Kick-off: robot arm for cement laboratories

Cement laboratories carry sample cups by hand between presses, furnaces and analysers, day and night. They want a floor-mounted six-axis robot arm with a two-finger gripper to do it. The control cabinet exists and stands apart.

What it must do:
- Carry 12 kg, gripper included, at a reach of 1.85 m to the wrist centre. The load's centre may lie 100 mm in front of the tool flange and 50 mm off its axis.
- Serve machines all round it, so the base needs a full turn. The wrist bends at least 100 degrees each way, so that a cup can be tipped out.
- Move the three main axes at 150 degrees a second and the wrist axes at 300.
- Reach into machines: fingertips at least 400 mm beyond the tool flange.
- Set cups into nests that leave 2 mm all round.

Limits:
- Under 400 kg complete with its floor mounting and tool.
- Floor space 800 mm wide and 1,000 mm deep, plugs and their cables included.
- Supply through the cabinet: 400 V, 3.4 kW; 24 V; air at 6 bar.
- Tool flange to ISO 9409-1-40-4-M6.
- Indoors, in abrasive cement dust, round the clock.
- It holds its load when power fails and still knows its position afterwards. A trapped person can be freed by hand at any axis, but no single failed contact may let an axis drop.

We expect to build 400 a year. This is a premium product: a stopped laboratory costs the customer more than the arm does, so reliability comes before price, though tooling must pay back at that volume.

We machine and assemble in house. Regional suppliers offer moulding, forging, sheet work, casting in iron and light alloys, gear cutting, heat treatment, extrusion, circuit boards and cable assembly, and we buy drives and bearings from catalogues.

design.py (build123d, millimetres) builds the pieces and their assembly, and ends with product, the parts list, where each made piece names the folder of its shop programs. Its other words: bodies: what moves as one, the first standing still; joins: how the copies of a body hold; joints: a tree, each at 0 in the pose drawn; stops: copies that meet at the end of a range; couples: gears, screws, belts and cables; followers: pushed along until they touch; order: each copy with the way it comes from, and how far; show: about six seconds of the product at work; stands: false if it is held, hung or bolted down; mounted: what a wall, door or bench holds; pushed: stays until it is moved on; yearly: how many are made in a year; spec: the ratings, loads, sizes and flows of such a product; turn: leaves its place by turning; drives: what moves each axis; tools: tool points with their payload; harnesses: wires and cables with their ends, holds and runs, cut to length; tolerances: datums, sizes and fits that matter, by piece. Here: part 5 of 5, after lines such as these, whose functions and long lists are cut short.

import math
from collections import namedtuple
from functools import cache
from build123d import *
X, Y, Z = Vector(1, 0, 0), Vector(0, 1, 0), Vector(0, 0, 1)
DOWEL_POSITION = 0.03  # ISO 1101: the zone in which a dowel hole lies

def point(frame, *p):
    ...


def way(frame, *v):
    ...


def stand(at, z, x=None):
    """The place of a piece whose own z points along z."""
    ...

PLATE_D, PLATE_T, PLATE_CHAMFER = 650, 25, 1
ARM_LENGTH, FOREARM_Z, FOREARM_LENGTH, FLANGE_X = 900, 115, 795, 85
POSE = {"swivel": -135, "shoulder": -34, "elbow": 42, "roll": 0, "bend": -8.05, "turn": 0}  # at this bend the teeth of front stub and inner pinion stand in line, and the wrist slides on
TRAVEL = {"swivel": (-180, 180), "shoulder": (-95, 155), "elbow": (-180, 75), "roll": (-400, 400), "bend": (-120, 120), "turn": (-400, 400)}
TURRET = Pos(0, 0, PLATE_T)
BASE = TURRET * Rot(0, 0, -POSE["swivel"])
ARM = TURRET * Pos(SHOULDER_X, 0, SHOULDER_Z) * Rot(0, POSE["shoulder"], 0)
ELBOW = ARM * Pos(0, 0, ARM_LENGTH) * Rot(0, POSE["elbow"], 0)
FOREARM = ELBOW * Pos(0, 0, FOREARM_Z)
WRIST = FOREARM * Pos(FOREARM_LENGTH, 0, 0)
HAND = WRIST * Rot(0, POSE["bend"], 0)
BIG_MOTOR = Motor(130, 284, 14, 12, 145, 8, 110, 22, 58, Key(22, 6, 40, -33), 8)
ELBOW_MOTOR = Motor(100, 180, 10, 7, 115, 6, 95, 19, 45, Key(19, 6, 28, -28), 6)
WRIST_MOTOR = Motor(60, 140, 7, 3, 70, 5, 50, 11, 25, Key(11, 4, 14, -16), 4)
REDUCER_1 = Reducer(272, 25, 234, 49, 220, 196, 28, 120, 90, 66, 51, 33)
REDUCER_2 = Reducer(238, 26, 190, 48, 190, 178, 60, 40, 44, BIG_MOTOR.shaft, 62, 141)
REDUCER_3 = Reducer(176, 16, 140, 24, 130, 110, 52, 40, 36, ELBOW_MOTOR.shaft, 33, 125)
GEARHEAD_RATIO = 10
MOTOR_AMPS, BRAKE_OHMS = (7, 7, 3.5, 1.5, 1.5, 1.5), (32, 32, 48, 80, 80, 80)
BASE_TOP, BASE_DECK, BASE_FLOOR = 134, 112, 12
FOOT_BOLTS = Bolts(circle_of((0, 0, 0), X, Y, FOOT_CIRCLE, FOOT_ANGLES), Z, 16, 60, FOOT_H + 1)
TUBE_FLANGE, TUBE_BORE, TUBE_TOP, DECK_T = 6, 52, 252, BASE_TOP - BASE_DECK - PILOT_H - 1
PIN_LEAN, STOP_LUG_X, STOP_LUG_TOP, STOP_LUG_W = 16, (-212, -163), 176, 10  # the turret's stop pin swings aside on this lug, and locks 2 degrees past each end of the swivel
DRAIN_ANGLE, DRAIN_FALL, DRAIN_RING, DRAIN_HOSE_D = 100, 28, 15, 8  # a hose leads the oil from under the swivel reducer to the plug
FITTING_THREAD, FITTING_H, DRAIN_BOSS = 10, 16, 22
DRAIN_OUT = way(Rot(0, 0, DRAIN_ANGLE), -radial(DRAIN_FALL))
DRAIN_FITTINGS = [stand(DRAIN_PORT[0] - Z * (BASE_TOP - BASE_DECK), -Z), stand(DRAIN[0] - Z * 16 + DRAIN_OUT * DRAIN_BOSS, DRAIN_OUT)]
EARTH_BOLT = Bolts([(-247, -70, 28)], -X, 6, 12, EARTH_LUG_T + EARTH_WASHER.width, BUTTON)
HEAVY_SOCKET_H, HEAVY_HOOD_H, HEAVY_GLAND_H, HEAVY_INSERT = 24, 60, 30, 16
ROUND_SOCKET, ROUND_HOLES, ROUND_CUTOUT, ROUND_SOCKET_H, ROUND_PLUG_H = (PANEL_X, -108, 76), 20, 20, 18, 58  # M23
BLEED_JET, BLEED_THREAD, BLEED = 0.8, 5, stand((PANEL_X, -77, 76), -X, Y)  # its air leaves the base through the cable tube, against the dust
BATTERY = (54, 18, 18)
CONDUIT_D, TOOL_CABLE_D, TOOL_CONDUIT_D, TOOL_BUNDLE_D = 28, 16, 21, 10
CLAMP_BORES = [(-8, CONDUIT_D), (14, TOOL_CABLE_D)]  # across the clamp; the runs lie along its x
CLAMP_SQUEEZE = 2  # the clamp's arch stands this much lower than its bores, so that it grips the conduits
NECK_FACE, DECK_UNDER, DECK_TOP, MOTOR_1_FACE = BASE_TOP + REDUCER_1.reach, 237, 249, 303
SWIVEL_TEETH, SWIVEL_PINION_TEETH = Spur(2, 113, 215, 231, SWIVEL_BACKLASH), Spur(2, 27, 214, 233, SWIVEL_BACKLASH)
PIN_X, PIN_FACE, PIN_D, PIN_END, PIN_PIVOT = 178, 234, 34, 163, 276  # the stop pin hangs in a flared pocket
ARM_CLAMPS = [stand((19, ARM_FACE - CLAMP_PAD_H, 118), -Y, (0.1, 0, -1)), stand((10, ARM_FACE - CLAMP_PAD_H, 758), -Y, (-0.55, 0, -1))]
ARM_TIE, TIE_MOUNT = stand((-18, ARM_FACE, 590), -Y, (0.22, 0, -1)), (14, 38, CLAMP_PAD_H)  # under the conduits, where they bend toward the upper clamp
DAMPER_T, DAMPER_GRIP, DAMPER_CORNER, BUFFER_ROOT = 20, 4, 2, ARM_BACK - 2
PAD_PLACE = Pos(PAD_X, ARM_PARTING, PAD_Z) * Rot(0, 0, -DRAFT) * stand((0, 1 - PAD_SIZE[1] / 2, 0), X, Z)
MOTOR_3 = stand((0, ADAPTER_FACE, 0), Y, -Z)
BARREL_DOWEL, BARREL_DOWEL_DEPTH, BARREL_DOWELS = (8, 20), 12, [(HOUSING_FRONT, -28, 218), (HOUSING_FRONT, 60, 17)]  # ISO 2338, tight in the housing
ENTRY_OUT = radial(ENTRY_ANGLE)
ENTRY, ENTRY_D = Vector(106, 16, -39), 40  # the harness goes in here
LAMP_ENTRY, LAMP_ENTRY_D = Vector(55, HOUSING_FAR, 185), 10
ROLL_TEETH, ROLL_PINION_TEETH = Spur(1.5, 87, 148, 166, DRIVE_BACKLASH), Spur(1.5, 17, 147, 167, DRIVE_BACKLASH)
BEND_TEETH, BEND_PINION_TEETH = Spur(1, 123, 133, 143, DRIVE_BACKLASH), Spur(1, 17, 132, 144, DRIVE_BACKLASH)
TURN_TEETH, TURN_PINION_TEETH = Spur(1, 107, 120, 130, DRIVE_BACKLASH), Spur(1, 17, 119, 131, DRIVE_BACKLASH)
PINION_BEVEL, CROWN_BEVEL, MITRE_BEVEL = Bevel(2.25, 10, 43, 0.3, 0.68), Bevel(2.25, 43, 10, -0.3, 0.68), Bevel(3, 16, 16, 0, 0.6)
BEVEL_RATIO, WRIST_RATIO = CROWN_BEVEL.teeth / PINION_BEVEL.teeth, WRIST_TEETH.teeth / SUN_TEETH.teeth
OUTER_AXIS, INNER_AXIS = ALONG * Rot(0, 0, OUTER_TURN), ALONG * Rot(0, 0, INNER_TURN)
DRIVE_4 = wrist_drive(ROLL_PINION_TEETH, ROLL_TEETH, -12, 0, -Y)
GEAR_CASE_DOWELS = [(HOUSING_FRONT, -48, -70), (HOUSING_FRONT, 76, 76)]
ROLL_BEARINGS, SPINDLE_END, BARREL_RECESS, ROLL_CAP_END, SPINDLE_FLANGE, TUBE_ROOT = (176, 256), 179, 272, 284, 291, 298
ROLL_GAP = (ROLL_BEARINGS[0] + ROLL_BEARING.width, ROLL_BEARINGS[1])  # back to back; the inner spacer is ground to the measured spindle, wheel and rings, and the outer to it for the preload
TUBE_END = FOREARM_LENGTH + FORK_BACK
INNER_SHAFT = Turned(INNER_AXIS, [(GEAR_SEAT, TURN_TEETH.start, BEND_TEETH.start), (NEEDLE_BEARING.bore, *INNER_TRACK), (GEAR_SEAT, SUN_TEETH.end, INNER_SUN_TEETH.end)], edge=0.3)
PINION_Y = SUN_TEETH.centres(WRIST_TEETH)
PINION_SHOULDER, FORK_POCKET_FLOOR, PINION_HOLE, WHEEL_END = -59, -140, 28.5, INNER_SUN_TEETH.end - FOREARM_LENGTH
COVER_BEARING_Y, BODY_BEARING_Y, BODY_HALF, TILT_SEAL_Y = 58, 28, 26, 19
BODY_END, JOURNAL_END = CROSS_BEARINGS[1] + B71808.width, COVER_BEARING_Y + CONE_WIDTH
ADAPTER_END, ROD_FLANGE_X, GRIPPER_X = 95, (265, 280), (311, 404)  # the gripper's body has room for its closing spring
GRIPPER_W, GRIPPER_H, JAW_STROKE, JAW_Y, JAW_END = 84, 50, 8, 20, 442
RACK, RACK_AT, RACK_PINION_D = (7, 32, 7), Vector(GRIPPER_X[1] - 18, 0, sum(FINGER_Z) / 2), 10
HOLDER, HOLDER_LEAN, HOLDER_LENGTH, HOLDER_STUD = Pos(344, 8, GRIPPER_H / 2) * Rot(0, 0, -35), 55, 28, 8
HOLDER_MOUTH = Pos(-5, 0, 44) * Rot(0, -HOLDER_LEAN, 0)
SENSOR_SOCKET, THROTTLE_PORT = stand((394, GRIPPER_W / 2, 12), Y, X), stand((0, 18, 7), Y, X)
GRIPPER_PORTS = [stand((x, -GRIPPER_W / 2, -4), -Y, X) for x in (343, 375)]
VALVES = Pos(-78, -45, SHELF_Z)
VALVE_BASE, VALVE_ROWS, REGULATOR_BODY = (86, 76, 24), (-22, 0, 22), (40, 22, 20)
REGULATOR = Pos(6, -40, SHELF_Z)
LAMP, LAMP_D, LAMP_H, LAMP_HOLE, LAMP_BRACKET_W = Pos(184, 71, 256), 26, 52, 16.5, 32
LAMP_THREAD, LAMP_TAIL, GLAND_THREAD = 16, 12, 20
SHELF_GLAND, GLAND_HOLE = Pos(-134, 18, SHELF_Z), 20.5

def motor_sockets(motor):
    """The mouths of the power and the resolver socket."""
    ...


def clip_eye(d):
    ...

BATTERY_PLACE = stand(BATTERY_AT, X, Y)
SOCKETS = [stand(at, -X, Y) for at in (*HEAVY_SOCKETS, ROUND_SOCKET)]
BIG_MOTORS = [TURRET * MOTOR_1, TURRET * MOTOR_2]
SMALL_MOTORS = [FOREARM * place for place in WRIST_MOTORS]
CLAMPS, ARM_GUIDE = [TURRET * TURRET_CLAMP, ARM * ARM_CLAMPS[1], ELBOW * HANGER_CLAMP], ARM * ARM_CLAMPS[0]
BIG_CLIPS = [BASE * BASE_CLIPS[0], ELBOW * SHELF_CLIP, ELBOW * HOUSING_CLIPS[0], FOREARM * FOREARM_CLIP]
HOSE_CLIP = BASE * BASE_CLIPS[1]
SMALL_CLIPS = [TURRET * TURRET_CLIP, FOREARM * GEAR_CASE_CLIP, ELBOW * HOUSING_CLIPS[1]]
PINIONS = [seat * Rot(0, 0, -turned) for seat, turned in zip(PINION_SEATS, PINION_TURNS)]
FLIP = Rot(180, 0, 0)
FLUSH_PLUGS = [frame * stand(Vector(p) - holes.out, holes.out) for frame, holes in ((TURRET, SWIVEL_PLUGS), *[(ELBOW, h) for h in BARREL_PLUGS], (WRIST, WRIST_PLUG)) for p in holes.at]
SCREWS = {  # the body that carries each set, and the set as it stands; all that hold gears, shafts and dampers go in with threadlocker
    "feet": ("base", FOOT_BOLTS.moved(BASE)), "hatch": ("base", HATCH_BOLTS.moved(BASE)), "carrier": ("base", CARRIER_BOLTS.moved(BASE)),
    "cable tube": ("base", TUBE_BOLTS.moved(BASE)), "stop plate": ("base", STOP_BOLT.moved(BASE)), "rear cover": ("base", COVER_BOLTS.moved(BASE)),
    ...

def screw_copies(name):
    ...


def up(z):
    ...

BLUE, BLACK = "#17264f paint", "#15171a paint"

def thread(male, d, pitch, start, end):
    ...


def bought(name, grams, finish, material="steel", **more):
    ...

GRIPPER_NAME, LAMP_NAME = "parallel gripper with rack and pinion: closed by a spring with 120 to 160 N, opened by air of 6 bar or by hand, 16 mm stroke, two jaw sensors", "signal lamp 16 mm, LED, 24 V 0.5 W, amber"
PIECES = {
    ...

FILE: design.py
    "Shelf gland": bought("conduit gland M20 x 1.5 for 16 mm conduit", 8, "black plastic", "PA6", threads=thread(True, GLAND_THREAD, 1.5, (0, 0, 0), (0, 0, -8))),
    "Gland nut": bought("lock nut M20 x 1.5, 4 high", 1, "black plastic", "PA6", threads=thread(False, GLAND_THREAD, 1.5, (0, 0, 0), (0, 0, 4))),
    "Lamp nut": bought("lock nut M16 x 1, 4 high", 0.6, "black plastic", "PA6", threads=thread(False, LAMP_THREAD, 1, (0, 0, 0), (0, 0, 4))),
    "Lamp": bought(LAMP_NAME, 30, BLUE, "plastic", threads=thread(True, LAMP_THREAD, 1, (0, 0, 0), (0, 0, -LAMP_TAIL))), "Lamp lens": bought(LAMP_NAME, 3, "#f2c94c plastic", "PC"),
    "Conduit clip": bought("lined conduit clip 21 mm for M5", 12, "black rubber"), "Cable clip": bought("lined conduit clip 16 mm for M5", 10, "black rubber"),
    "Tie mount": bought("two-way cable tie mount for M5", 3, "black plastic", "PA6"),
    "Hose clip": bought("lined conduit clip 10 mm for M5", 8, "black rubber")}


def copies(text):
    """ "Base, Dowel 1 2" gives Base-1, Dowel-1 and Dowel-2."""
    names = []
    for item in text.split(", "):
        words = item.split()
        names += [" ".join(w for w in words if not w.isdigit()) + f"-{n}" for n in [w for w in words if w.isdigit()] or [1]]
    return names


def still(motor, numbers="1"):
    return ", ".join(f"{motor} motor {part} {numbers}" for part in ("case", "stator", "brake", "resolver"))


BODIES = {
    "base": "Foundation plate, Base, Swivel reducer output, Conduit clip, Hose clip",
    "turret": f"Turret, Swivel reducer case, Swivel O ring, Tube seal, Pivot screw, {still('Large', '1 2')}, Large motor bearing 1 2 3 4, Large O ring 1 2, Motor lid 1 2, Oil plug 2 3, Flush plug 1 2, "
              "Shoulder reducer case, Shoulder O ring, Clamp strap, Cable clip",
    "stop pin": "Stop pin",
    "swivel input": "Swivel reducer input, Swivel wheel",
    "swivel rotor": "Large motor rotor, Swivel pinion, Pinion washer",
    "shoulder rotor": "Large motor rotor 2, Shoulder reducer input",
    "lower arm": "Lower arm, Pad cover, Shoulder reducer output, Elbow reducer output, Shoulder damper 1 2, Elbow damper 1 2, Clamp strap 2, Conduit guide, Tie mount",
    "elbow": f"Elbow housing, Elbow reducer case, Elbow O ring, Motor adapter, {still('Elbow')}, Elbow motor bearing 1 2, Medium O ring, Motor cap, Motor cover, Grommet, Barrel, Barrel dowel, Barrel diamond pin, Gear case, Dowel, Diamond pin, "
             f"{still('Wrist', '1 2 3')}, Wrist motor bearing 1 2, Small O ring 1 2 3, Gearhead case, Roll bearing outer 1 2, Outer spacer, Roll cap, Roll seal, Valve bracket, Valve block, Regulator, "
             "Shelf gland, Gland nut, Lamp bracket, Lamp, Lamp lens, Lamp nut, Harness hanger, Clamp strap 3, Conduit clip 2 3, Cable clip 2 3, Small grommet, "
             "Adapter O ring, Cap gasket, Motor gasket, Flush plug 3 4, Roll O ring, Tip bush, Tip bearing outer",
    "elbow rotor": "Elbow motor rotor, Elbow reducer input",
    "roll rotor": "Wrist motor rotor, Gearhead input",
    "roll pinion": "Gearhead output, Roll pinion, Tip bearing inner",
    "bend rotor": "Wrist motor rotor 2, Bend pinion",
    "turn rotor": "Wrist motor rotor 3, Turn pinion",
    "forearm": "Forearm tube, Roll spindle, Roll wheel, Roll bearing inner 1 2, Inner spacer, Wheel O ring, Shaft bearing outer, Front bearing outer, Wrist fork, Dowel 2, Diamond pin 2, Pinion bearing outer 1 2 3 4, "
               "Bearing plate 1 2, Bearing shim 1 2 3 4 5 6, Stub seal, Front seal, Wrist cover, Cover O ring, Tilt seal 1 2, Wrist bearing outer 1 2, Conduit clip 4, Flush plug 5",
    "hollow shaft": "Hollow shaft, Rear stub, Front stub, Bend wheel, Bend key, Shaft bearing inner, Snap ring, Front bearing inner, Needle bearing outer 1 2, Needle seal 1 2",
    "inner shaft": "Inner shaft, Turn wheel, Inner pinion, Short key 1 2, Thrust washer 1 2, Shaft washer 1 2",
    "bend bevel": "Pinion shaft, Pinion key, Long spacer, Short spacer, Wrist wheel, Pinion bearing inner 1 2, Pinion bearing cage 1 2, Wheel washer",
    "turn bevel": "Pinion shaft 2, Pinion key 2, Long spacer 2, Short spacer 2, Wrist wheel 2, Pinion bearing inner 3 4, Wheel washer 2",
    "bend rotor by roll": "Wrist motor bearing 3 4", "turn rotor by roll": "Wrist motor bearing 5", "turn rotor by bend": "Wrist motor bearing 6",
    "inner shaft by bend": "Needle bearing inner 1 2", "turn bevel by bend": "Pinion bearing cage 3 4",
    "hand": "Tilt body, Crown wheel, Crown shim, Wrist bearing inner, Cross bearing outer 1 2, Nose bearing outer, Tail bearing outer, Tail cap, Spindle seal",
    "cross shaft": "Cross shaft, Cross key, Crown hub, Crown wheel 2, Crown shim 2, Mitre shim, Wrist bearing inner 2, Cross bearing inner 1 2",
    "tool": "Flange spindle, Mitre gear, Mitre key, Nose bearing inner, Tail bearing inner, Spindle shim, Spindle washer, Diamond pin 3, Tool adapter, Extension tube, Extension flange, "
            "Gripper adapter, Gripper body, Guard plate, Throttle 1 2, Conduit holder",
    "jaw pinion": "Gripper pinion",
    "far jaw": "Gripper jaw, Finger, Grip pin 1 2, Large washer 1 2",
    "near jaw": "Gripper jaw 2, Finger 2, Grip pin 3 4, Large washer 3 4"}

PRESSED = {  # what each piece grips; bearings (k5 in K7), dowels (m6) and seals are drawn size on size
    "Turret": "Tube seal", "Elbow housing": "Grommet, Small grommet, Barrel dowel, Barrel diamond pin", "Roll cap": "Roll seal", "Roll pinion": "Tip bearing inner",
    "Barrel": "Roll bearing outer 1 2, Tip bush, Dowel, Diamond pin", "Tip bush": "Tip bearing outer", "Roll spindle": "Roll bearing inner 1 2", "Roll wheel": "Shaft bearing outer, Stub seal",
    "Forearm tube": "Front bearing outer, Front seal, Dowel 2, Diamond pin 2", "Hollow shaft": "Rear stub, Front stub", "Rear stub": "Shaft bearing inner, Needle bearing outer, Needle seal, Bend wheel",
    "Front stub": "Front bearing inner, Needle bearing outer 2, Needle seal 2", "Inner shaft": "Turn wheel, Inner pinion", "Wrist fork": "Tilt seal 1 2",
    "Pinion shaft": "Pinion bearing inner 1 2, Wrist wheel", "Pinion shaft 2": "Pinion bearing inner 3 4, Wrist wheel 2",
    "Tilt body": "Wrist bearing inner, Cross bearing outer 1 2, Nose bearing outer, Tail bearing outer, Tail cap, Spindle seal", "Cross shaft": "Wrist bearing inner 2, Cross bearing inner 1 2, Crown hub",
    "Flange spindle": "Nose bearing inner, Mitre gear, Tail bearing inner, Diamond pin 3", "Finger": "Grip pin 1 2", "Finger 2": "Grip pin 3 4",
    "Heavy socket": "Heavy plug", "Tool socket": "Tool plug", "Round socket": "Round plug"}  # held by locking levers and a coupling nut


def hinge(name, on, moves, frame, at, axis):
    joint = {"name": name, "type": "hinge", "on": on, "moves": moves, "at": point(frame, at), "axis": way(frame, axis)}
    return joint | ({"range": [end - POSE[name] for end in TRAVEL[name]]} if name in TRAVEL else {})


def shaft(name, on, frame, at, axis):
    return hinge(name, on, name, frame, at, axis)


def summing(name, axes, on, *place):
    """A shaft of the wrist's differential also turns with the axes before its own. Each of these shares is a hinge, carried by one of its bearings"""
    bodies = [on, *[f"{name} by {axis}" for axis in axes], name]
    return [shaft(moves, carrier, *place) for carrier, moves in zip(bodies, bodies[1:])]


def gears(follows, drive, ratio, between, **more):
    return {"follows": follows, "drive": drive, "ratio": ratio, "between": copies(between), **more}


def drive(joint, motor, number, rated, peak, speed, **more):
    return {"joint": joint, "by": copies(f"{motor} motor stator {number}, {motor} motor rotor {number}"), "rated": rated, "peak": peak, "speed": speed, "brake": True, **more}


CENTRE = (0, 0, 0)
JOINTS = [
    hinge("swivel", "base", "turret", TURRET, CENTRE, Z), hinge("shoulder", "turret", "lower arm", ARM, CENTRE, Y), hinge("elbow", "lower arm", "elbow", ELBOW, CENTRE, Y),
    hinge("roll", "elbow", "forearm", FOREARM, (ROLL_GAP[0], 0, 0), X), hinge("bend", "forearm", "hand", WRIST, CENTRE, Y), hinge("turn", "hand", "tool", HAND, CENTRE, X),
    shaft("swivel input", "turret", TURRET, (0, 0, NECK_FACE), Z), shaft("swivel rotor", "turret", BIG_MOTORS[0], CENTRE, Z),
    shaft("shoulder rotor", "turret", BIG_MOTORS[1], CENTRE, Z), shaft("elbow rotor", "elbow", ELBOW * MOTOR_3, CENTRE, Z),
    shaft("roll pinion", "elbow", FOREARM * DRIVE_4.motor, CENTRE, -Z),
    shaft("roll rotor", "elbow", SMALL_MOTORS[0], CENTRE, -Z), *summing("bend rotor", ["roll"], "elbow", SMALL_MOTORS[1], CENTRE, -Z),
    *summing("turn rotor", ["roll", "bend"], "elbow", SMALL_MOTORS[2], CENTRE, -Z),
    shaft("hollow shaft", "forearm", FOREARM, (SPINDLE_END, 0, 0), X), *summing("inner shaft", ["bend"], "forearm", FOREARM, (SPINDLE_END, 0, 0), X),
    shaft("bend bevel", "forearm", WRIST, (PINION_SHOULDER, PINION_Y, 0), X), *summing("turn bevel", ["bend"], "forearm", WRIST, (PINION_SHOULDER, -PINION_Y, 0), X),
    shaft("cross shaft", "hand", HAND, (0, -BODY_END, 0), Y), shaft("jaw pinion", "tool", HAND, RACK_AT, X),
    shaft("stop pin", "turret", TURRET, (PIN_X, 0, PIN_PIVOT), X) | {"range": [-PIN_LEAN, PIN_LEAN], "holds_by": "load"},
    {"name": "grip", "type": "slide", "on": "tool", "moves": "far jaw", "at": point(HAND, GRIPPER_X[1], JAW_Y, 0), "axis": -Y, "range": [0, JAW_STROKE]},
    {"name": "near jaw", "type": "slide", "on": "tool", "moves": "near jaw", "at": point(HAND, GRIPPER_X[1], -JAW_Y, 0), "axis": Y, "range": [0, JAW_STROKE]}]

COUPLES = [
    gears("swivel input", "swivel", REDUCER_1.ratio, "Swivel reducer input, Swivel reducer output", unit=True),
    gears("swivel rotor", "swivel input", -SWIVEL_TEETH.teeth / SWIVEL_PINION_TEETH.teeth, "Swivel pinion, Swivel wheel"),
    gears("shoulder rotor", "shoulder", -REDUCER_2.ratio, "Shoulder reducer input, Shoulder reducer output", unit=True),
    gears("elbow rotor", "elbow", REDUCER_3.ratio, "Elbow reducer input, Elbow reducer output", unit=True),
    gears("roll pinion", "roll", -ROLL_TEETH.teeth / ROLL_PINION_TEETH.teeth, "Roll pinion, Roll wheel"),
    gears("roll rotor", "roll pinion", GEARHEAD_RATIO, "Gearhead input, Gearhead output", unit=True),
    gears("bend bevel", "bend", BEVEL_RATIO, "Pinion shaft, Crown wheel"),
    gears("hollow shaft", "bend bevel", -WRIST_RATIO, "Front stub, Wrist wheel"),
    *[gears(*pair, -BEND_TEETH.teeth / BEND_PINION_TEETH.teeth, "Bend pinion, Bend wheel") for pair in (("bend rotor", "hollow shaft"), ("bend rotor by roll", "roll"))],
    gears("cross shaft", "turn", -1, "Cross shaft, Mitre gear"),
    *[gears(*pair, -BEVEL_RATIO, "Pinion shaft 2, Crown wheel 2") for pair in (("turn bevel", "cross shaft"), ("turn bevel by bend", "bend"))],
    *[gears(*pair, -WRIST_RATIO, "Inner pinion, Wrist wheel 2") for pair in (("inner shaft", "turn bevel"), ("inner shaft by bend", "turn bevel by bend"))],
    *[gears(*pair, -TURN_TEETH.teeth / TURN_PINION_TEETH.teeth, "Turn pinion, Turn wheel")
      for pair in (("turn rotor", "inner shaft"), ("turn rotor by bend", "inner shaft by bend"), ("turn rotor by roll", "roll"))],
    gears("jaw pinion", "grip", math.degrees(2 / RACK_PINION_D), "Gripper pinion, Gripper jaw", unit=True),
    gears("near jaw", "jaw pinion", math.radians(RACK_PINION_D / 2), "Gripper jaw 2, Gripper pinion", unit=True)]


# ---------------------------------------------------------------- order of assembly
def way_in(source=None, travel=60, aside=None):
    return {} if source is None else {"from": source, "travel": travel} if aside is None else {"path": [source * travel, aside]}


def put(text, *way):
    return {"put": [text] if text.startswith("@") else copies(text), **way_in(*way)}


def sprung(text):
    return {"put": copies(text), "in_place": "opened"}


def fasten(*names, beyond=5, aside=None):
    return [{"put": screw_copies(name), **way_in(SCREWS[name][1].out, SCREWS[name][1].length + beyond, aside)} for name in names]


def sideways(name, centre):
    """Screws that are brought in from the side, toward the middle of their pattern."""
    bolts = SCREWS[name][1]
    return [{"put": [copy], **way_in(bolts.out, bolts.length + 2, (p - centre).normalized() * 150)} for copy, p in zip(screw_copies(name), bolts.at)]


def group(name, *steps):
    return {"group": name, "steps": list(steps)}


def motor(name, number=1):
    return f"{still(name, number)}, {name} motor rotor {number}, {name} motor bearing {2 * number - 1} {2 * number}"


def reducer(name):
    return f"{name} case, {name} output, {name} input"


def bearing(name, number=1):
    return ", ".join(f"{piece} {number}" for piece in PIECES if piece.startswith(f"{name} bearing"))


REAR, AHEAD, ABOVE, TOOLWARD = way(BASE, -X), way(ELBOW, X), way(ELBOW, Z), way(HAND, X)
ORDER = [
    group("swivel gear", put(reducer("Swivel reducer")), sprung("Swivel O ring"), put("Swivel wheel", Z), *fasten("swivel wheel")),
    group("cable tube", put("Cable tube"), sprung("Tube O ring"), put("Cable bush", -Z), put("Cable bush 2", Z)),
    group("base", put("Base"), put("Drain O ring", Z), put("Hose fitting", -Z, 130), put("Hose fitting 2", way(BASE, DRAIN_OUT), 110, -Z * 100)),
    group("foot", put("Turret"), put("Tube seal", -Z, 100), put("@swivel gear", -Z, 110), *fasten("case 1"), put("Stop pin", -Z, 140), put("Pivot screw", X, 100), put("@base", -Z, 80), *fasten("carrier"),
          put("@cable tube", -Z, 260), *fasten("cable tube"), put("Hatch gasket", -Z, 20), put("Bottom plate", -Z, 20), *fasten("hatch")),
    put("Foundation plate"), put("Guide sleeve 1 2", Z, 20), put("@foot", Z), *[put(f"Foot washer {n}", Z, 20, way(BASE, p) / 2) for n, p in enumerate(FOOT_BOLTS.at, 1)],
    *sideways("feet", BASE.position), put("Oil plug", Z, 20), put("Stop plate", Z, 20), *fasten("stop plate"),
    group("swivel motor", put(motor("Large")), sprung("Large O ring"), put("Swivel pinion", -Z), put("Pinion washer", -Z), *fasten("swivel pinion")),
    put("@swivel motor", Z, 110), *fasten("motor 1"), put("Motor lid", Z), *fasten("lid 1"),
    group("shoulder gear", put(reducer("Shoulder reducer")), sprung("Shoulder O ring")), put("@shoulder gear", -Y, 130), *fasten("case 2"),
    group("shoulder motor", put(motor("Large", 2)), sprung("Large O ring 2")), put("Oil plug 2 3, Flush plug 1 2", Y), put("@shoulder motor", Y, 140), *fasten("motor 2"), put("Motor lid 2", Y), *fasten("lid 2"),
    group("arm", put("Lower arm"), *[step for n, pad in enumerate(("Shoulder damper", "Shoulder damper 2", "Elbow damper", "Elbow damper 2"), 1) for step in (put(pad, Y), *fasten(f"damper {n}", beyond=DAMPER_T))]),
    put("@arm", -Y, 120), *fasten("shoulder"), put("Pad cover", way(ARM * PAD_PLACE, Z)), *fasten("pad cover"), put("Tie mount", -Y), *fasten("tie mount"),
    group("elbow gear", put(reducer("Elbow reducer")), sprung("Elbow O ring"), put("Adapter O ring", Y), put("Motor adapter", Y), *fasten("adapter")),
    group("elbow motor", put(motor("Elbow")), sprung("Medium O ring"), put("@elbow gear", -Y, 80), *fasten("motor 3")),
    group("elbow", put("Elbow housing"), put("Barrel dowel, Barrel diamond pin", AHEAD), put("Grommet", way(ELBOW, ENTRY_OUT), 30), put("Small grommet", Y), put("@elbow motor", -Y, 260), *fasten("case 3"), put("Cap gasket", Y), put("Motor cap", Y), *fasten("motor cap")),
    put("@elbow", Y), *fasten("elbow"),

    group("tube", put("Forearm tube"), put("Roll spindle", -AHEAD), *fasten("forearm"), put("Dowel 2, Diamond pin 2", AHEAD)),
    group("hollow shaft", put("Hollow shaft"), put("Rear stub", -AHEAD), put("Front stub", AHEAD), put("Needle seal", -AHEAD), put("Needle seal 2", AHEAD),
          put(bearing("Needle"), -AHEAD), put(bearing("Needle", 2), AHEAD), put(bearing("Shaft"), -AHEAD), put("Snap ring", -AHEAD)),
    group("roll wheel", put("Roll wheel"), put("Stub seal", -AHEAD)),
    group("roll cap", put("Roll cap"), put("Roll seal", AHEAD), sprung("Roll O ring")),
    group("roll drive", put(reducer("Gearhead")), put("Roll pinion", AHEAD), *fasten("roll pinion")),
    group("bend drive", put(motor("Wrist", 2)), put("Bend pinion", AHEAD), *fasten("bend pinion")),
    group("turn drive", put(motor("Wrist", 3)), put("Turn pinion", AHEAD), *fasten("turn pinion")),
    group("forearm", put("Barrel"), *[put(f"Flush plug {n}", way(FLUSH_PLUGS[n - 1], Z), 90) for n in (3, 4)],
          put("Tip bush", -AHEAD), put(bearing("Tip"), -AHEAD), put(bearing("Roll"), AHEAD, 130), put("Outer spacer", AHEAD, 130), put("Inner spacer", AHEAD, 130), put(bearing("Roll", 2), AHEAD),
          put("@roll cap", AHEAD), *fasten("roll cap"), put("@tube", AHEAD, 140), put("@hollow shaft", -AHEAD, 520), put(bearing("Front"), AHEAD), put("Front seal", AHEAD),
          put("Wheel O ring", -AHEAD), put("@roll wheel", -AHEAD), *fasten("roll wheel"),
          put("Bend key", way(FOREARM * OUTER_AXIS, X), 4), put("Bend wheel", -AHEAD), put("Inner shaft", -AHEAD, 540), put("Thrust washer", -AHEAD), put("Thrust washer 2", AHEAD),
          put("Short key 1 2", way(FOREARM * INNER_SHAFT.place, X), 20), put("Turn wheel", -AHEAD), put("Inner pinion", AHEAD), put("Shaft washer", -AHEAD), put("Shaft washer 2", AHEAD),
          *fasten("turn wheel", "inner pinion"), put("Dowel, Diamond pin", -AHEAD), put("Gear case", -AHEAD), *fasten("gear case"), put("Small O ring 1 2 3", -AHEAD),
          put("@roll drive", -AHEAD, 100), put(motor("Wrist"), -AHEAD), put("@bend drive", -AHEAD, 80), put("@turn drive", -AHEAD, 80), *fasten("motor 4", "motor 5", "motor 6")),
    put("@forearm", AHEAD, 300), *fasten("barrel"),

    *[group(f"bevel {n}", put(f"Pinion shaft {n}"), put(bearing("Pinion", 2 * n), -AHEAD, 130), put(f"Long spacer {n}", -AHEAD, 120), put(bearing("Pinion", 2 * n - 1), -AHEAD),
            put(f"Short spacer {n}", -AHEAD), put(f"Pinion key {n}", way(PINIONS[n - 1], X), 20)) for n in (1, 2)],
    group("cover", put("Wrist cover"), put("Bearing shim 5", -Y), put(bearing("Wrist"), -Y), sprung("Cover O ring")),
    group("crown", put("Crown hub"), put("Crown shim 2", -Y), put("Crown wheel 2", -Y), *fasten("crown 2")),
    group("cross shaft", put("Cross shaft"), put("Mitre shim", -Y), put(bearing("Cross"), -Y), put(bearing("Cross", 2), -Y), put("Cross key", TOOLWARD, 20)),
    group("tilt body", put("Tilt body"), put(bearing("Nose"), TOOLWARD), put("Spindle seal", TOOLWARD),
          put("Mitre gear", TOOLWARD, MITRE_BEVEL.tip.Z, -Y * 100), put("@cross shaft", -Y), put("@crown", -Y), put("Wrist bearing inner 2", -Y)),
    group("spindle", put("Flange spindle"), put("Mitre key", way(HAND, Z), 20)),
    group("wrist", put("Wrist fork"), put("Bearing shim 6", Y, 150), put("Wrist bearing outer 2", Y, 150),
          put("Tilt seal", -Y, TILT_SEAL_Y, AHEAD * 130), put("Tilt seal 2", Y, TILT_SEAL_Y, AHEAD * 130), put("@tilt body", Y, 150),  # through the lips in a fitting sleeve
          put("@spindle", TOOLWARD, 110),  # pressed in against a sleeve that backs the gear through the tail's bore
          put("Spindle shim", -TOOLWARD, 22, -Z * 100), put(bearing("Tail"), -TOOLWARD, 19, -Z * 100),
          put("Spindle washer", -TOOLWARD, 14, -Z * 100), *fasten("spindle", beyond=3, aside=-Z * 100), put("Tail cap", -TOOLWARD, 9, -Z * 100),
          put("Bearing shim 2 4", -AHEAD, 130), put("@bevel 1", -AHEAD, 160), put("@bevel 2", -AHEAD, 160), put("Bearing shim 1 3", -AHEAD), put("Bearing plate 1 2", -AHEAD),
          *fasten("bearing plate 1", "bearing plate 2"), put("Flush plug 5", Y), put("Wrist wheel 1 2", -AHEAD), put("Wheel washer 1 2", -AHEAD), *fasten("bevel 1", "bevel 2"),
          put("Crown shim", Y), put("Crown wheel", Y), *fasten("crown 1"), put("@cover", Y), *fasten("cheek")),
    put("@wrist", AHEAD), *sideways("wrist", point(FOREARM, TUBE_END, 0, 0)),  # wrist and gear case go on with liquid flange sealant, which is not drawn

    put("Harness hanger", AHEAD, 30), *fasten("hanger"), put("Lamp bracket", AHEAD, 30), *fasten("lamp"), put("Lamp, Lamp lens", ABOVE), put("Lamp nut", -ABOVE, 12, AHEAD * 60),
    group("valves", put("Valve bracket"), put("Valve block, Regulator", ABOVE), *fasten("valves", "regulator"), put("Shelf gland", -ABOVE, 20), put("Gland nut", ABOVE)), put("@valves", -Y, 170), *fasten("bracket"),
    group("extension", put("Tool adapter"), put("Extension tube", TOOLWARD), put("Extension flange", TOOLWARD)), put("Diamond pin 3", TOOLWARD), put("@extension", TOOLWARD), *fasten("tool", beyond=80),
    *[group(f"finger {n}", put(f"Finger {n}"), put(f"Grip pin {2 * n - 1} {2 * n}", -Z), put(f"Large washer {2 * n - 1} {2 * n}", Z), *fasten(f"studs {n}")) for n in (1, 2)],
    group("gripper", put("Gripper body, Gripper jaw 1 2, Gripper pinion"), put("Gripper adapter", -TOOLWARD), *fasten("gripper"), put("Guard plate", -Z), *fasten("guard"), put("Throttle 1 2", -Y),
          put("Conduit holder", Z), put("@finger 1", Y), put("@finger 2", -Y), *fasten("finger 1", "finger 2")),
    put("@gripper", TOOLWARD), *sideways("extension", point(HAND, ROD_FLANGE_X[1], 0, 0)),

    *[put(f"Clamp strap {n}", way(place, Z), CONDUIT_D + 2) for n, place in enumerate(CLAMPS, 1)], put("Conduit guide", -Y),
    *fasten("clamp 1", beyond=10, aside=-Y * 100), *fasten("clamp 2", "clamp 3", "guide"),
    put("Conduit clip, Hose clip", Z, 20, REAR * 120), *fasten("clip 1", "clip 5", beyond=20, aside=REAR * 120), put("Earth washer", REAR), *fasten("earth"),
    put("Cable clip 2", -AHEAD, 260), *fasten("clip 7", beyond=250),
    put("Conduit clip 2", ABOVE), put("Conduit clip 3 4, Cable clip 1 3", Y), *fasten("clip 2", "clip 3", "clip 4", "clip 6", "clip 8"), put("Motor gasket", -AHEAD, 80), put("Motor cover", -AHEAD), *fasten("motor cover"),
    group("brake board", put("Brake board"), put("Brake button 1 2 3 4 5 6 7", REAR)),
    group("rear cover", put("Rear cover"), put("Tool socket, Heavy socket", REAR), put("Round socket", REAR), *fasten("sockets", "round socket"), put("Bleed fitting", REAR), put("Panel membrane 1 2", REAR),
          put("Blanking plate, Button plate", REAR), put("Standoff 1 2 3 4 5 6 7 8", -REAR, 100), *fasten("panel"), put("Measuring board", -REAR, 100), put("@brake board", -REAR, 100), *fasten("boards"), put("Battery", -REAR, 100), *fasten("battery")),
    put("Cover gasket", REAR), put("@rear cover", REAR), *fasten("rear cover"), put("Tool plug, Heavy plug, Round plug", REAR), put("Plug gland 1 2", REAR)]


# ---------------------------------------------------------------- wiring
def end(copy, by, place, **more):
    return {"on": copies(copy)[0], "by": by, "at": place.position, "out": way(place, Z), "row": way(place, X), **more}


def panel_end(copy, by, number, **more):
    return end(copy, by, BASE * SOCKETS[number] * FLIP * up(HEAVY_INSERT), drawn=copies(copy)[0], fitted_in_place=True, **more)


def board_end(board, reference):
    return {"board": f"{board} board-1", "ref": reference}


MOTOR_PLUGS = [*[[("M12 power 6", "motor 1's branch doesn't reach motor 2"), ("M12 8", "motor 1's branch doesn't reach motor 2")]] * 2,
               *[[(f"Micro-Fit 2x{poles}", f"coding pin in spare cavity {cavity}"), (f"Nano-Fit 2x{poles}", f"housing of key {key}")]
                 for poles in (5, 4) for cavity, key in ((3, "A"), (poles + 3, "B"))]]  # power and resolver of each axis, and what keeps them from another's socket


def motor_ends():
    cases = zip(["Large motor case", "Large motor case 2", "Elbow motor case", *[f"Wrist motor case {n}" for n in (1, 2, 3)]],
                [BIG_MOTOR] * 2 + [ELBOW_MOTOR] + [WRIST_MOTOR] * 3, [*BIG_MOTORS, ELBOW * MOTOR_3, *SMALL_MOTORS])
    return {f"{name}{axis}": end(case, plug, place * stand(mouth, Y, X), keyed=keyed, **({"exit": -Z} if axis == 1 else {}))
            for axis, (case, size, place) in enumerate(cases, 1)
            for name, mouth, (plug, keyed) in zip(("motor", "resolver"), motor_sockets(size), MOTOR_PLUGS[axis - 1])}


def loose(frame, at, along):
    return {"at": point(frame, at), "along": way(frame, along)}


def in_clamp(number, bore):
    y, d = CLAMP_BORES[bore]
    return {"by": f"Clamp strap-{number}", **loose(CLAMPS[number - 1], (0, y, (d - CLAMP_SQUEEZE) / 2), X)}


def tied(bore):
    y, d = CLAMP_BORES[bore]
    return {"tie": "Tie mount-1", **loose(ARM * ARM_TIE, (0, y, TIE_MOUNT[2] + d / 2), X)}


def in_big_clip(number):
    return {"by": f"Conduit clip-{number}", **loose(BIG_CLIPS[number - 1], clip_eye(TOOL_CONDUIT_D), X)}


def in_small_clip(number):
    return {"by": f"Cable clip-{number}", **loose(SMALL_CLIPS[number - 1], clip_eye(TOOL_CABLE_D), X)}


def led(frame, *points):
    return [point(frame, p) for p in points]


def up_the_tube(x, y):
    """The three bundles rise side by side through axis 1."""
    return led(TURRET, (x, y, BASE_DECK), (x, y, TUBE_TOP))


def covered(cover, *via):
    return {"via": list(via), "cover": cover}


FUSED_WIRE = "AWG22 flex 600 V"  # to brakes and lamp, behind the brake board's 4 A fuses


def motor_wires(axis, gauge):
    """All are insulated for 600 V; in the small plugs an empty column parts the brake from the phases."""
    plug, pin, poles = ("brakes12", axis, 2) if axis < 3 else ("brakes36", axis - 2, 5)
    row = int(MOTOR_PLUGS[axis - 1][0][0][-1])
    pins = range(1, 7) if axis < 3 else (1, 2, row + 1, row + 2, row, 2 * row)
    power = zip((f"U{axis}", f"V{axis}", f"W{axis}", "PE"), ("brown", "black", "grey", "green-yellow"), [MOTOR_AMPS[axis - 1]] * 3 + [0])
    return [*[[net, f"power.{4 * axis + k - 3}", f"motor{axis}.{pins[k]}", f"AWG{gauge} flex 600 V {colour}", amps] for k, (net, colour, amps) in enumerate(power)],
            [f"BRAKE{axis}", f"{plug}.{pin}", f"motor{axis}.{pins[4]}", f"{FUSED_WIRE} red", 24 / BRAKE_OHMS[axis - 1]],
            ["GND", f"{plug}.{pin + poles}", f"motor{axis}.{pins[5]}", f"{FUSED_WIRE} blue", 24 / BRAKE_OHMS[axis - 1]]]


def cores(nets, amps, first=1):
    colours = "white brown green yellow grey pink blue red black violet".split()
    return [[net, str(first + k), str(k + 1), "green-yellow" if net == "PE" else colours[k % 10], 0 if net == "PE" else amps] for k, net in enumerate(nets)]


def resolver_nets(axis):
    """Three twisted pairs, and the drain wire of their screen."""
    return [f"{pair}{axis}{leg}" for pair in ("EXC", "SIN", "COS") for leg in "AB"] + ["GND"]


def resolver_cable(axis):
    plug, place, count = ("resolvers12", axis - 1, 2) if axis < 3 else ("resolvers36", axis - 3, 4)
    *pairs, screen = resolver_nets(axis)
    return {"kind": "3x2x0.14 screened robot cable with drain wire, 600 V", "d": 4, "from": plug, "to": f"resolver{axis}",
            "cores": cores(pairs, 0.03, 6 * place + 1) + [[screen, str(6 * count + place + 1), "7", "black", 0]]}


def hose(d, start, finish):
    return {"kind": "black PU hose", "d": d, "from": start, "to": finish}


def floor_cable(name, plug, by, socket, reach, drop, length, *cables):
    """From a plug on the rear cover down into the floor, toward the cabinet."""
    mouth = SOCKETS[socket] * up(reach)
    floor = BASE * stand((mouth.position.X - drop, mouth.position.Y, 10 - PLATE_T), (0.3, 0, 1), Y)
    return {"name": name, "runs": [["plug", length, "floor"]], "cables": [cable | {"from": "plug", "to": "floor"} for cable in cables],
            "ends": {"plug": end(plug, by, BASE * mouth, drawn=copies(plug)[0], fitted_in_place=True, **CONTACTS[socket]), "floor": {"by": "open", "at": floor.position, "out": way(floor, Z)}}}


# All rails come from the cabinet, whose two stop contactors cut the six drives and the release line.
# 400 V, three phases from each drive, 7, 7, 3.5, 1.5, 1.5 and 1.5 A: screened power cable, Heavy socket-1, Robot harness, motors 1 to 6; each motor and the base have an earth wire.
# 24 V 3 A release line, and 24 V 3 A for the buttons: power cable, Brake board with a fuse for each, Robot harness, six brakes and the lamp.
# A brake is freed by hand through two contacts in series; WATCH shows the cabinet either of them stuck, and it then refuses to run.
# 24 V 0.1 A and RS-485: signal cable, Round socket-1, Link, Measuring board, which reads six resolvers through the Robot harness; 3.6 V from the battery when it is off.
# 24 V 0.2 A outputs and inputs, and 6 bar air: tool floor cable, Tool socket-1, Tool harness, three valves, regulator and two jaw sensors.
# Of the gripper's two hoses the first opens it; through the second its spring's side breathes from the valves' exhaust.
# 6 bar air, branched off at the cabinet: bleed hose, Bleed fitting-1, the base.
CONTACTS = [{"amps": 10, "keyed": "signal and air modules, coding pins right"}, {"amps": 16, "keyed": "power modules, coding pins left"}, {"amps": 8}]
POWER_NETS = [net for axis in range(1, 7) for net in (f"U{axis}", f"V{axis}", f"W{axis}", "PE")]
BRAKE_NETS, LINK_NETS = ["+24V", "RELEASE", "GND", "WATCH"], ["+24V", "GND", "LINKA", "LINKB"]
TOOL_PINS = [*[(net, f"valve{n}.{pin}") for n in (1, 2, 3) for pin, net in ((1, f"VALVE{n}"), (2, "GND"))], *[(net, f"sensors.{pin}") for pin, net in enumerate(("+24V", "SHUT", "GND", "OPEN"), 1)]]
BLEED_FLOOR = BASE * stand((BLEED.position.X - FITTING_H - 62, BLEED.position.Y, 10 - PLATE_T), (0.3, 0, 1), Y)
VALVE_PORTS = [ELBOW * VALVES * stand((VALVE_BASE[0] / 2, y, REGULATOR_BODY[2] / 2), X, Y) for y in (-31, -21, REGULATOR.position.Y - VALVES.position.Y)]
LOWER_RUN, UPPER_RUN = [(-30, -72), (16, -24), (19, 41), (11, 118), (3, 209), (4, 329), (0, 444), (-14, 533)], [(-28, 681)]  # in x and z


def arm_run(bore, points):
    """One of the two conduits on the lower arm's face."""
    y, d = CLAMP_BORES[bore]
    return led(ARM, *[(x + y - CLAMP_BORES[0][0], ARM_CLAMPS[0].position.Y - d / 2, z) for x, z in points])


# Through axis 1 the wires lie greased in loose braids, untwisted at swivel 0, and are free over 535 to 560 from the clips in the base to the turret's:
# 320 to 335 degrees a metre at the ends of the range, where the thickest cable (4 mm) bears 450. The air hose lies loose in its braid and conduit.
HARNESSES = [
    {"name": "Robot", "after": "@gripper",
     "ends": {"power": panel_end("Heavy socket", "heavy-duty", 1, **CONTACTS[1]), "brakes": board_end("Brake", "J1") | {"keyed": "by the length of its branch"}, "brakes12": board_end("Brake", "J2"),
              "brakes36": board_end("Brake", "J3"), "resolvers12": board_end("Measuring", "J3"), "resolvers36": board_end("Measuring", "J4"), **motor_ends(),
              "lamp": end("Lamp", "screw", ELBOW * LAMP * FLIP * up(LAMP_TAIL), pitch=5),
              "earth": {"on": screw_copies("earth")[0], "by": "ring M6", "at": point(BASE, EARTH_BOLT.at[0]), "out": Z, "row": REAR}},
     "holds": {"base": in_big_clip(1), "turret": in_small_clip(1), "pedestal": loose(TURRET, (-160, 105, 375), (0.2, 0.3, 1)),
               **{f"clamp{n}": in_clamp(n, 0) for n in (1, 2, 3)}, "tie": tied(0), "entry": {"by": "Grommet-1", **loose(ELBOW, ENTRY, ENTRY_OUT)}, "case": in_small_clip(2),
               "front": loose(ELBOW, (25, -8, 92), X), "rear": loose(ELBOW, (-52, -22, 82), X)},
     "runs": [["power", 95, "brakes"], ["power", 140, "earth"], *[covered("ties", plug, length, "base") for plug, length in (("power", 175), ("brakes12", 215), ("brakes36", 200), ("resolvers12", 205), ("resolvers36", 225))],
              covered("braid", "base", 535, *led(BASE, (-100, 4, 28), (-20, 14, 50)), *up_the_tube(-14, -2), *led(TURRET, (-22, 45, 294), (-55, 84, 296)), "turret", 115, "pedestal"),
              covered("sleeve", "pedestal", 180, "motor1"), ["pedestal", 185, "resolver1"], covered("sleeve", "pedestal", 285, "motor2"), ["pedestal", 265, "resolver2"],
              covered("braid", "base", 560, *led(BASE, (-100, -20, 28), (-35, -20, 52)), *up_the_tube(2, 12), *led(TURRET, (0, -16, 285), (3, -62, 296), (16, -120, 282)), "clamp1"),
              covered("conduit 20", "clamp1", 886, *led(TURRET, (110, -228, 318)), *arm_run(0, LOWER_RUN), "tie", 179, *arm_run(0, UPPER_RUN), "clamp2"),
              covered("conduit 20", "clamp2", 533, *arm_run(0, [(42, 807), (101, 861)]), *led(ELBOW, (150, -200, 100), (190, -110, 70)), "clamp3", 207, *led(ELBOW, (170, -25, -100)), "entry"),
              ["entry", 110, "case", 68, "front", 82, "rear"],
              *[[breakout, length, f"{name}{axis}"] for breakout, axis, lengths in (("rear", 3, (160, 195)), ("rear", 4, (80, 75)), ("front", 5, (85, 85)), ("front", 6, (75, 90)))
                for name, length in zip(("motor", "resolver"), lengths)],
              covered("sleeve", "front", 405, *led(ELBOW, (10, 30, 120), (40, 75, 150), LAMP_ENTRY - Y * 15, LAMP_ENTRY + Y * 10, (110, 140, 195), (172, 125, 205), (184, 85, 215)), "lamp")],
     "wires": [*[wire for axis, gauge in enumerate((16, 16, 20, 22, 22, 22), 1) for wire in motor_wires(axis, gauge)],
               *[[net, f"power.{len(POWER_NETS) + pin}", f"brakes.{pin}", f"AWG20 600 V {colour}", 0.01 if net == "WATCH" else 3] for pin, (net, colour) in enumerate(zip(BRAKE_NETS, ("red", "orange", "blue", "white")), 1)],
               ["LAMP", "brakes36.5", "lamp.1", f"{FUSED_WIRE} orange", 0.02], ["GND", "brakes36.10", "lamp.2", f"{FUSED_WIRE} blue", 0.02],
               ["PE", f"power.{len(POWER_NETS + BRAKE_NETS) + 1}", "earth.1", "AWG14 green-yellow", 0]],
     "cables": [resolver_cable(axis) for axis in range(1, 7)]},
    {"name": "Link", "after": "Battery-1", "ends": {"socket": panel_end("Round socket", "M23 12", 2), "board": board_end("Measuring", "J1")},
     "runs": [covered("twisted", "socket", 185, *led(BASE, (-305, -40, 92)), "board")],
     "wires": [[net, f"socket.{a}", f"board.{b}", f"AWG24 {colour}", amps] for net, a, b, colour, amps in cores(LINK_NETS, 0.1)]},
    {"name": "Battery lead", "after": "Battery-1", "ends": {"pack": end("Battery", "lead", BASE * BATTERY_PLACE * stand((BATTERY[0] / 2, 0, BATTERY[2] / 2), X, Y)), "board": board_end("Measuring", "J2")},
     "runs": [covered("twisted", "pack", 220, *led(BASE, (-335, 15, 34), (-318, 38, 80), (-312, 28, 122)), "board")],
     "wires": [["VBAT", "pack.1", "board.1", "AWG24 red", 0.01], ["GND", "pack.2", "board.2", "AWG24 black", 0.01]]},
    {"name": "Tool", "after": "@gripper",
     "ends": {"socket": panel_end("Tool socket", "heavy-duty", 0, **CONTACTS[0]), "air": end("Regulator", "fitting", ELBOW * REGULATOR * stand((6, REGULATOR_BODY[1] / 2, REGULATOR_BODY[2] / 2), Y, X)),
              **{f"valve{n}": end("Valve block", "screw", ELBOW * VALVES * stand((-40, y, VALVE_BASE[2] + 34), -X, Y), pitch=3) for n, y in enumerate(VALVE_ROWS, 1)},
              **{f"port{n}": end("Valve block", "fitting", VALVE_PORTS[n - 1]) for n in (1, 2)},
              **{f"throttle{n}": end(f"Throttle {n}", "fitting", HAND * port * THROTTLE_PORT) for n, port in enumerate(GRIPPER_PORTS, 1)},
              "sensors": end("Gripper body", "M8 4", HAND * SENSOR_SOCKET, exit=Z, fitted_in_place=True)},
     "holds": {"base": {"by": "Hose clip-1", **loose(HOSE_CLIP, clip_eye(TOOL_BUNDLE_D), X)}, **{f"clamp{n}": in_clamp(n, 1) for n in (1, 2, 3)}, "tie": tied(1),
               "side": in_small_clip(3), "gland": {"by": "Shelf gland-1", **loose(ELBOW * SHELF_GLAND, (0, 0, -9), Z)},
               "shelf": in_big_clip(2), "housing": in_big_clip(3), "forearm": in_big_clip(4), "holder": {"by": "Conduit holder-1", **loose(HAND * HOLDER * HOLDER_MOUTH, (0, 0, -HOLDER_LENGTH / 2), Z)}},
     "runs": [["socket", 190, "base"],
              covered("braid", "base", 545, *led(BASE, (-100, 34, 40), (-40, 6, 74)), *up_the_tube(14, -11), *led(TURRET, (18, -26, 282), (24, -62, 292), (38, -114, 278)), "clamp1"),
              covered("conduit 12", "clamp1", 903, *led(TURRET, (140, -222, 300)), *arm_run(1, LOWER_RUN), "tie", 168, *arm_run(1, UPPER_RUN), "clamp2"),
              covered("conduit 12", "clamp2", 565, *arm_run(1, [(40, 800)]), *led(ELBOW, (105, -210, 70), (145, -190, 126), (215, -100, 65)),  # over the large conduit, and down in front of it
                      "clamp3", 1050, *led(ELBOW, (220, 10, -200), (330, 70, -320), (408, 80, -276), (440, 80, -187), (415, 80, -108), (354, 100, -60), (230, 130, 10)),
                      "side", 430, *led(ELBOW, (10, 136, 150), (-25, 125, 235), (-70, 85, 262), (-125, 40, 258)), "gland"),
              *[covered("sleeve", "gland", length, f"valve{n}") for n, length in enumerate((135, 115, 100), 1)], ["gland", 210, *led(ELBOW, (-70, 22, 365)), "air"],
              covered("sleeve", "gland", 155, *led(ELBOW, (-70, 8, 340)), "shelf"),
              *[[f"port{n}", length, *led(ELBOW, (15, -75, 335), (44, -42, 348), (15, -5, 342)), "shelf"] for n, length in enumerate((210, 200), 1)],
              covered("conduit 15", "shelf", 300, *led(ELBOW, (0, 125, 290)), "housing", 760, *led(ELBOW, (200, 125, 20), (262, 95, -49), (344, 85, -46), (412, 80, -6), (468, 80, 60)),
                      "forearm", 680, *led(HAND, (-110, 95, -45), (-30, 100, -78), (50, 110, -72), (135, 120, -8), (195, 110, 55), (250, 75, 88), (301, 35, 96)), "holder"),
              *[["holder", length, *led(HAND, (385, -22, 44), (375, -46, 44)), f"throttle{n}"] for n, length in enumerate((130, 115), 1)], covered("sleeve", "holder", 100, "sensors")],
     "wires": [[net, f"socket.{pin}", to, f"AWG24 flex {colour}", amps] for (net, pin, _, colour, amps), (_, to) in zip(cores([net for net, _ in TOOL_PINS], 0.05), TOOL_PINS)],
     "cables": [hose(6, "socket", "air"), hose(4, "port1", "throttle1"), hose(4, "port2", "throttle2")]},
    {"name": "Valve feed", "after": "@valves", "runs": [["regulator", 21, "valves"]], "cables": [hose(6, "regulator", "valves")],
     "ends": {"regulator": end("Regulator", "fitting", ELBOW * REGULATOR * stand((-REGULATOR_BODY[0] / 2, 0, REGULATOR_BODY[2] / 2), -X, Y)), "valves": end("Valve block", "fitting", VALVE_PORTS[2])}},
    {"name": "Oil drain", "after": "@cable tube", "runs": [["reducer", 92, "plug"]], "cables": [hose(DRAIN_HOSE_D, "reducer", "plug")],
     "ends": {name: end(f"Hose fitting {n}", "fitting", BASE * DRAIN_FITTINGS[n - 1] * up(FITTING_H)) for n, name in ((1, "reducer"), (2, "plug"))}},
    {"name": "Bleed hose", "runs": [["fitting", 124, "floor"]], "cables": [{"kind": "grey PU hose", "d": 4, "from": "fitting", "to": "floor"}],
     "ends": {"fitting": end("Bleed fitting", "fitting", BASE * BLEED * up(FITTING_H)), "floor": {"by": "open", "at": BLEED_FLOOR.position, "out": way(BLEED_FLOOR, Z)}}},
    floor_cable("Tool floor cable", "Tool plug", "heavy-duty", 0, HEAVY_SOCKET_H + HEAVY_HOOD_H - 8, 100, 152,
                {"kind": "grey 10x0.75 cable", "d": 11, "cores": cores([net for net, _ in TOOL_PINS], 0.05)}, {"kind": "grey PU hose", "d": 8}),
    floor_cable("Power cable", "Heavy plug", "heavy-duty", 1, HEAVY_SOCKET_H + HEAVY_HOOD_H - 8, 118, 163,
                {"kind": "grey 29x1.5 screened cable, 600 V", "d": 18, "cores": cores([*POWER_NETS, *BRAKE_NETS, "PE"], max(MOTOR_AMPS))}),
    floor_cable("Signal cable", "Round plug", "M23 12", 2, ROUND_SOCKET_H - 10 + ROUND_PLUG_H, 62, 124, {"kind": "grey 4x0.25 screened cable", "d": 8, "cores": cores(LINK_NETS, 0.1)})]


def jig_bored(*holes):
    """Dowel holes, each set by its mouths and the way in, are held to a close position."""
    return {"features": [{"at": Vector(p) + inward * 3, "size": "H7", "position": DOWEL_POSITION} for mouths, inward in holes for p in mouths]}

product = {
    "name": "Six-axis laboratory robot, 12 kg at 1.85 m",
    "yearly": 400,
    "pieces": PIECES,
    "bodies": {body: copies(text) + [copy for name in SCREWS if SCREWS[name][0] == body for copy in screw_copies(name)] for body, text in BODIES.items()},
    "joins": [[copy, *copies(holder), "press"] for holder, held in PRESSED.items() for copy in copies(held)]
             + [["Snap ring-1", "Rear stub-1", "snap"], *[[bush, "Cable tube-1", "snap"] for bush in copies("Cable bush 1 2")]]
             + [["Extension tube-1", flange, "weld"] for flange in copies("Tool adapter, Extension flange")]
             + [[button, "Brake board-1", "solder"] for button in copies("Brake button 1 2 3 4 5 6 7")],
    "joints": JOINTS,
    "couples": COUPLES,
    "stops": [{"joint": "stop pin", "at": lean, "between": copies("Stop pin, Turret")} for lean in (-PIN_LEAN, PIN_LEAN)],
    "followers": [{"joint": "stop pin", "between": copies("Stop pin, Base"), "pushed": True}],
    "drives": [drive("swivel", "Large", 1, 1150, 2900, 175), drive("shoulder", "Large", 2, 1300, 3300, 175), drive("elbow", "Elbow", 1, 480, 1200, 175),
               drive("roll", "Wrist", 1, 70, 140, 360), drive("bend", "Wrist", 2, 60, 110, 360, **{"with": "roll"}),
               drive("turn", "Wrist", 3, 30, 45, 500, **{"with": "bend"}),  # its motor turns with roll as well
               {"joint": "grip", "by": copies("Gripper body, Gripper jaw"), "rated": 120, "peak": 160, "speed": 80}],
    "tools": [{"on": "Flange spindle-1", "at": point(HAND, FLANGE_X, 0, 0), "payload_kg": 12}],
    "tolerances": {"Elbow housing": jig_bored((BARREL_DOWELS, -X)), "Barrel": jig_bored((BARREL_DOWELS, X), (led(up(FOREARM_Z), *GEAR_CASE_DOWELS), X)), "Gear case": jig_bored((GEAR_CASE_DOWELS, -X))},
    "order": ORDER,
    "harnesses": HARNESSES,
    "stands": False,
    "mounted": ["Foundation plate-1"],  # by six floor anchors, which belong to the building
    "spec": {"grams": 284000 + 65000 + 6500, "volts": 400, "watts": 3400},
    "show": [
        {"move": {"swivel": 50, "shoulder": 60, "elbow": -25, "bend": -35}, "seconds": 1.4},
        {"move": {"grip": JAW_STROKE}, "seconds": 0.4},
        {"move": {"swivel": 190, "shoulder": 40, "elbow": -55, "bend": 15}, "seconds": 1.6},
        {"move": {"roll": 45, "turn": 90}, "seconds": 0.9},
        {"move": {"roll": 0, "turn": 0, "grip": 0}, "seconds": 0.7},
        {"move": {"swivel": 0, "shoulder": 0, "elbow": 0, "bend": 0}, "seconds": 1.8}]}
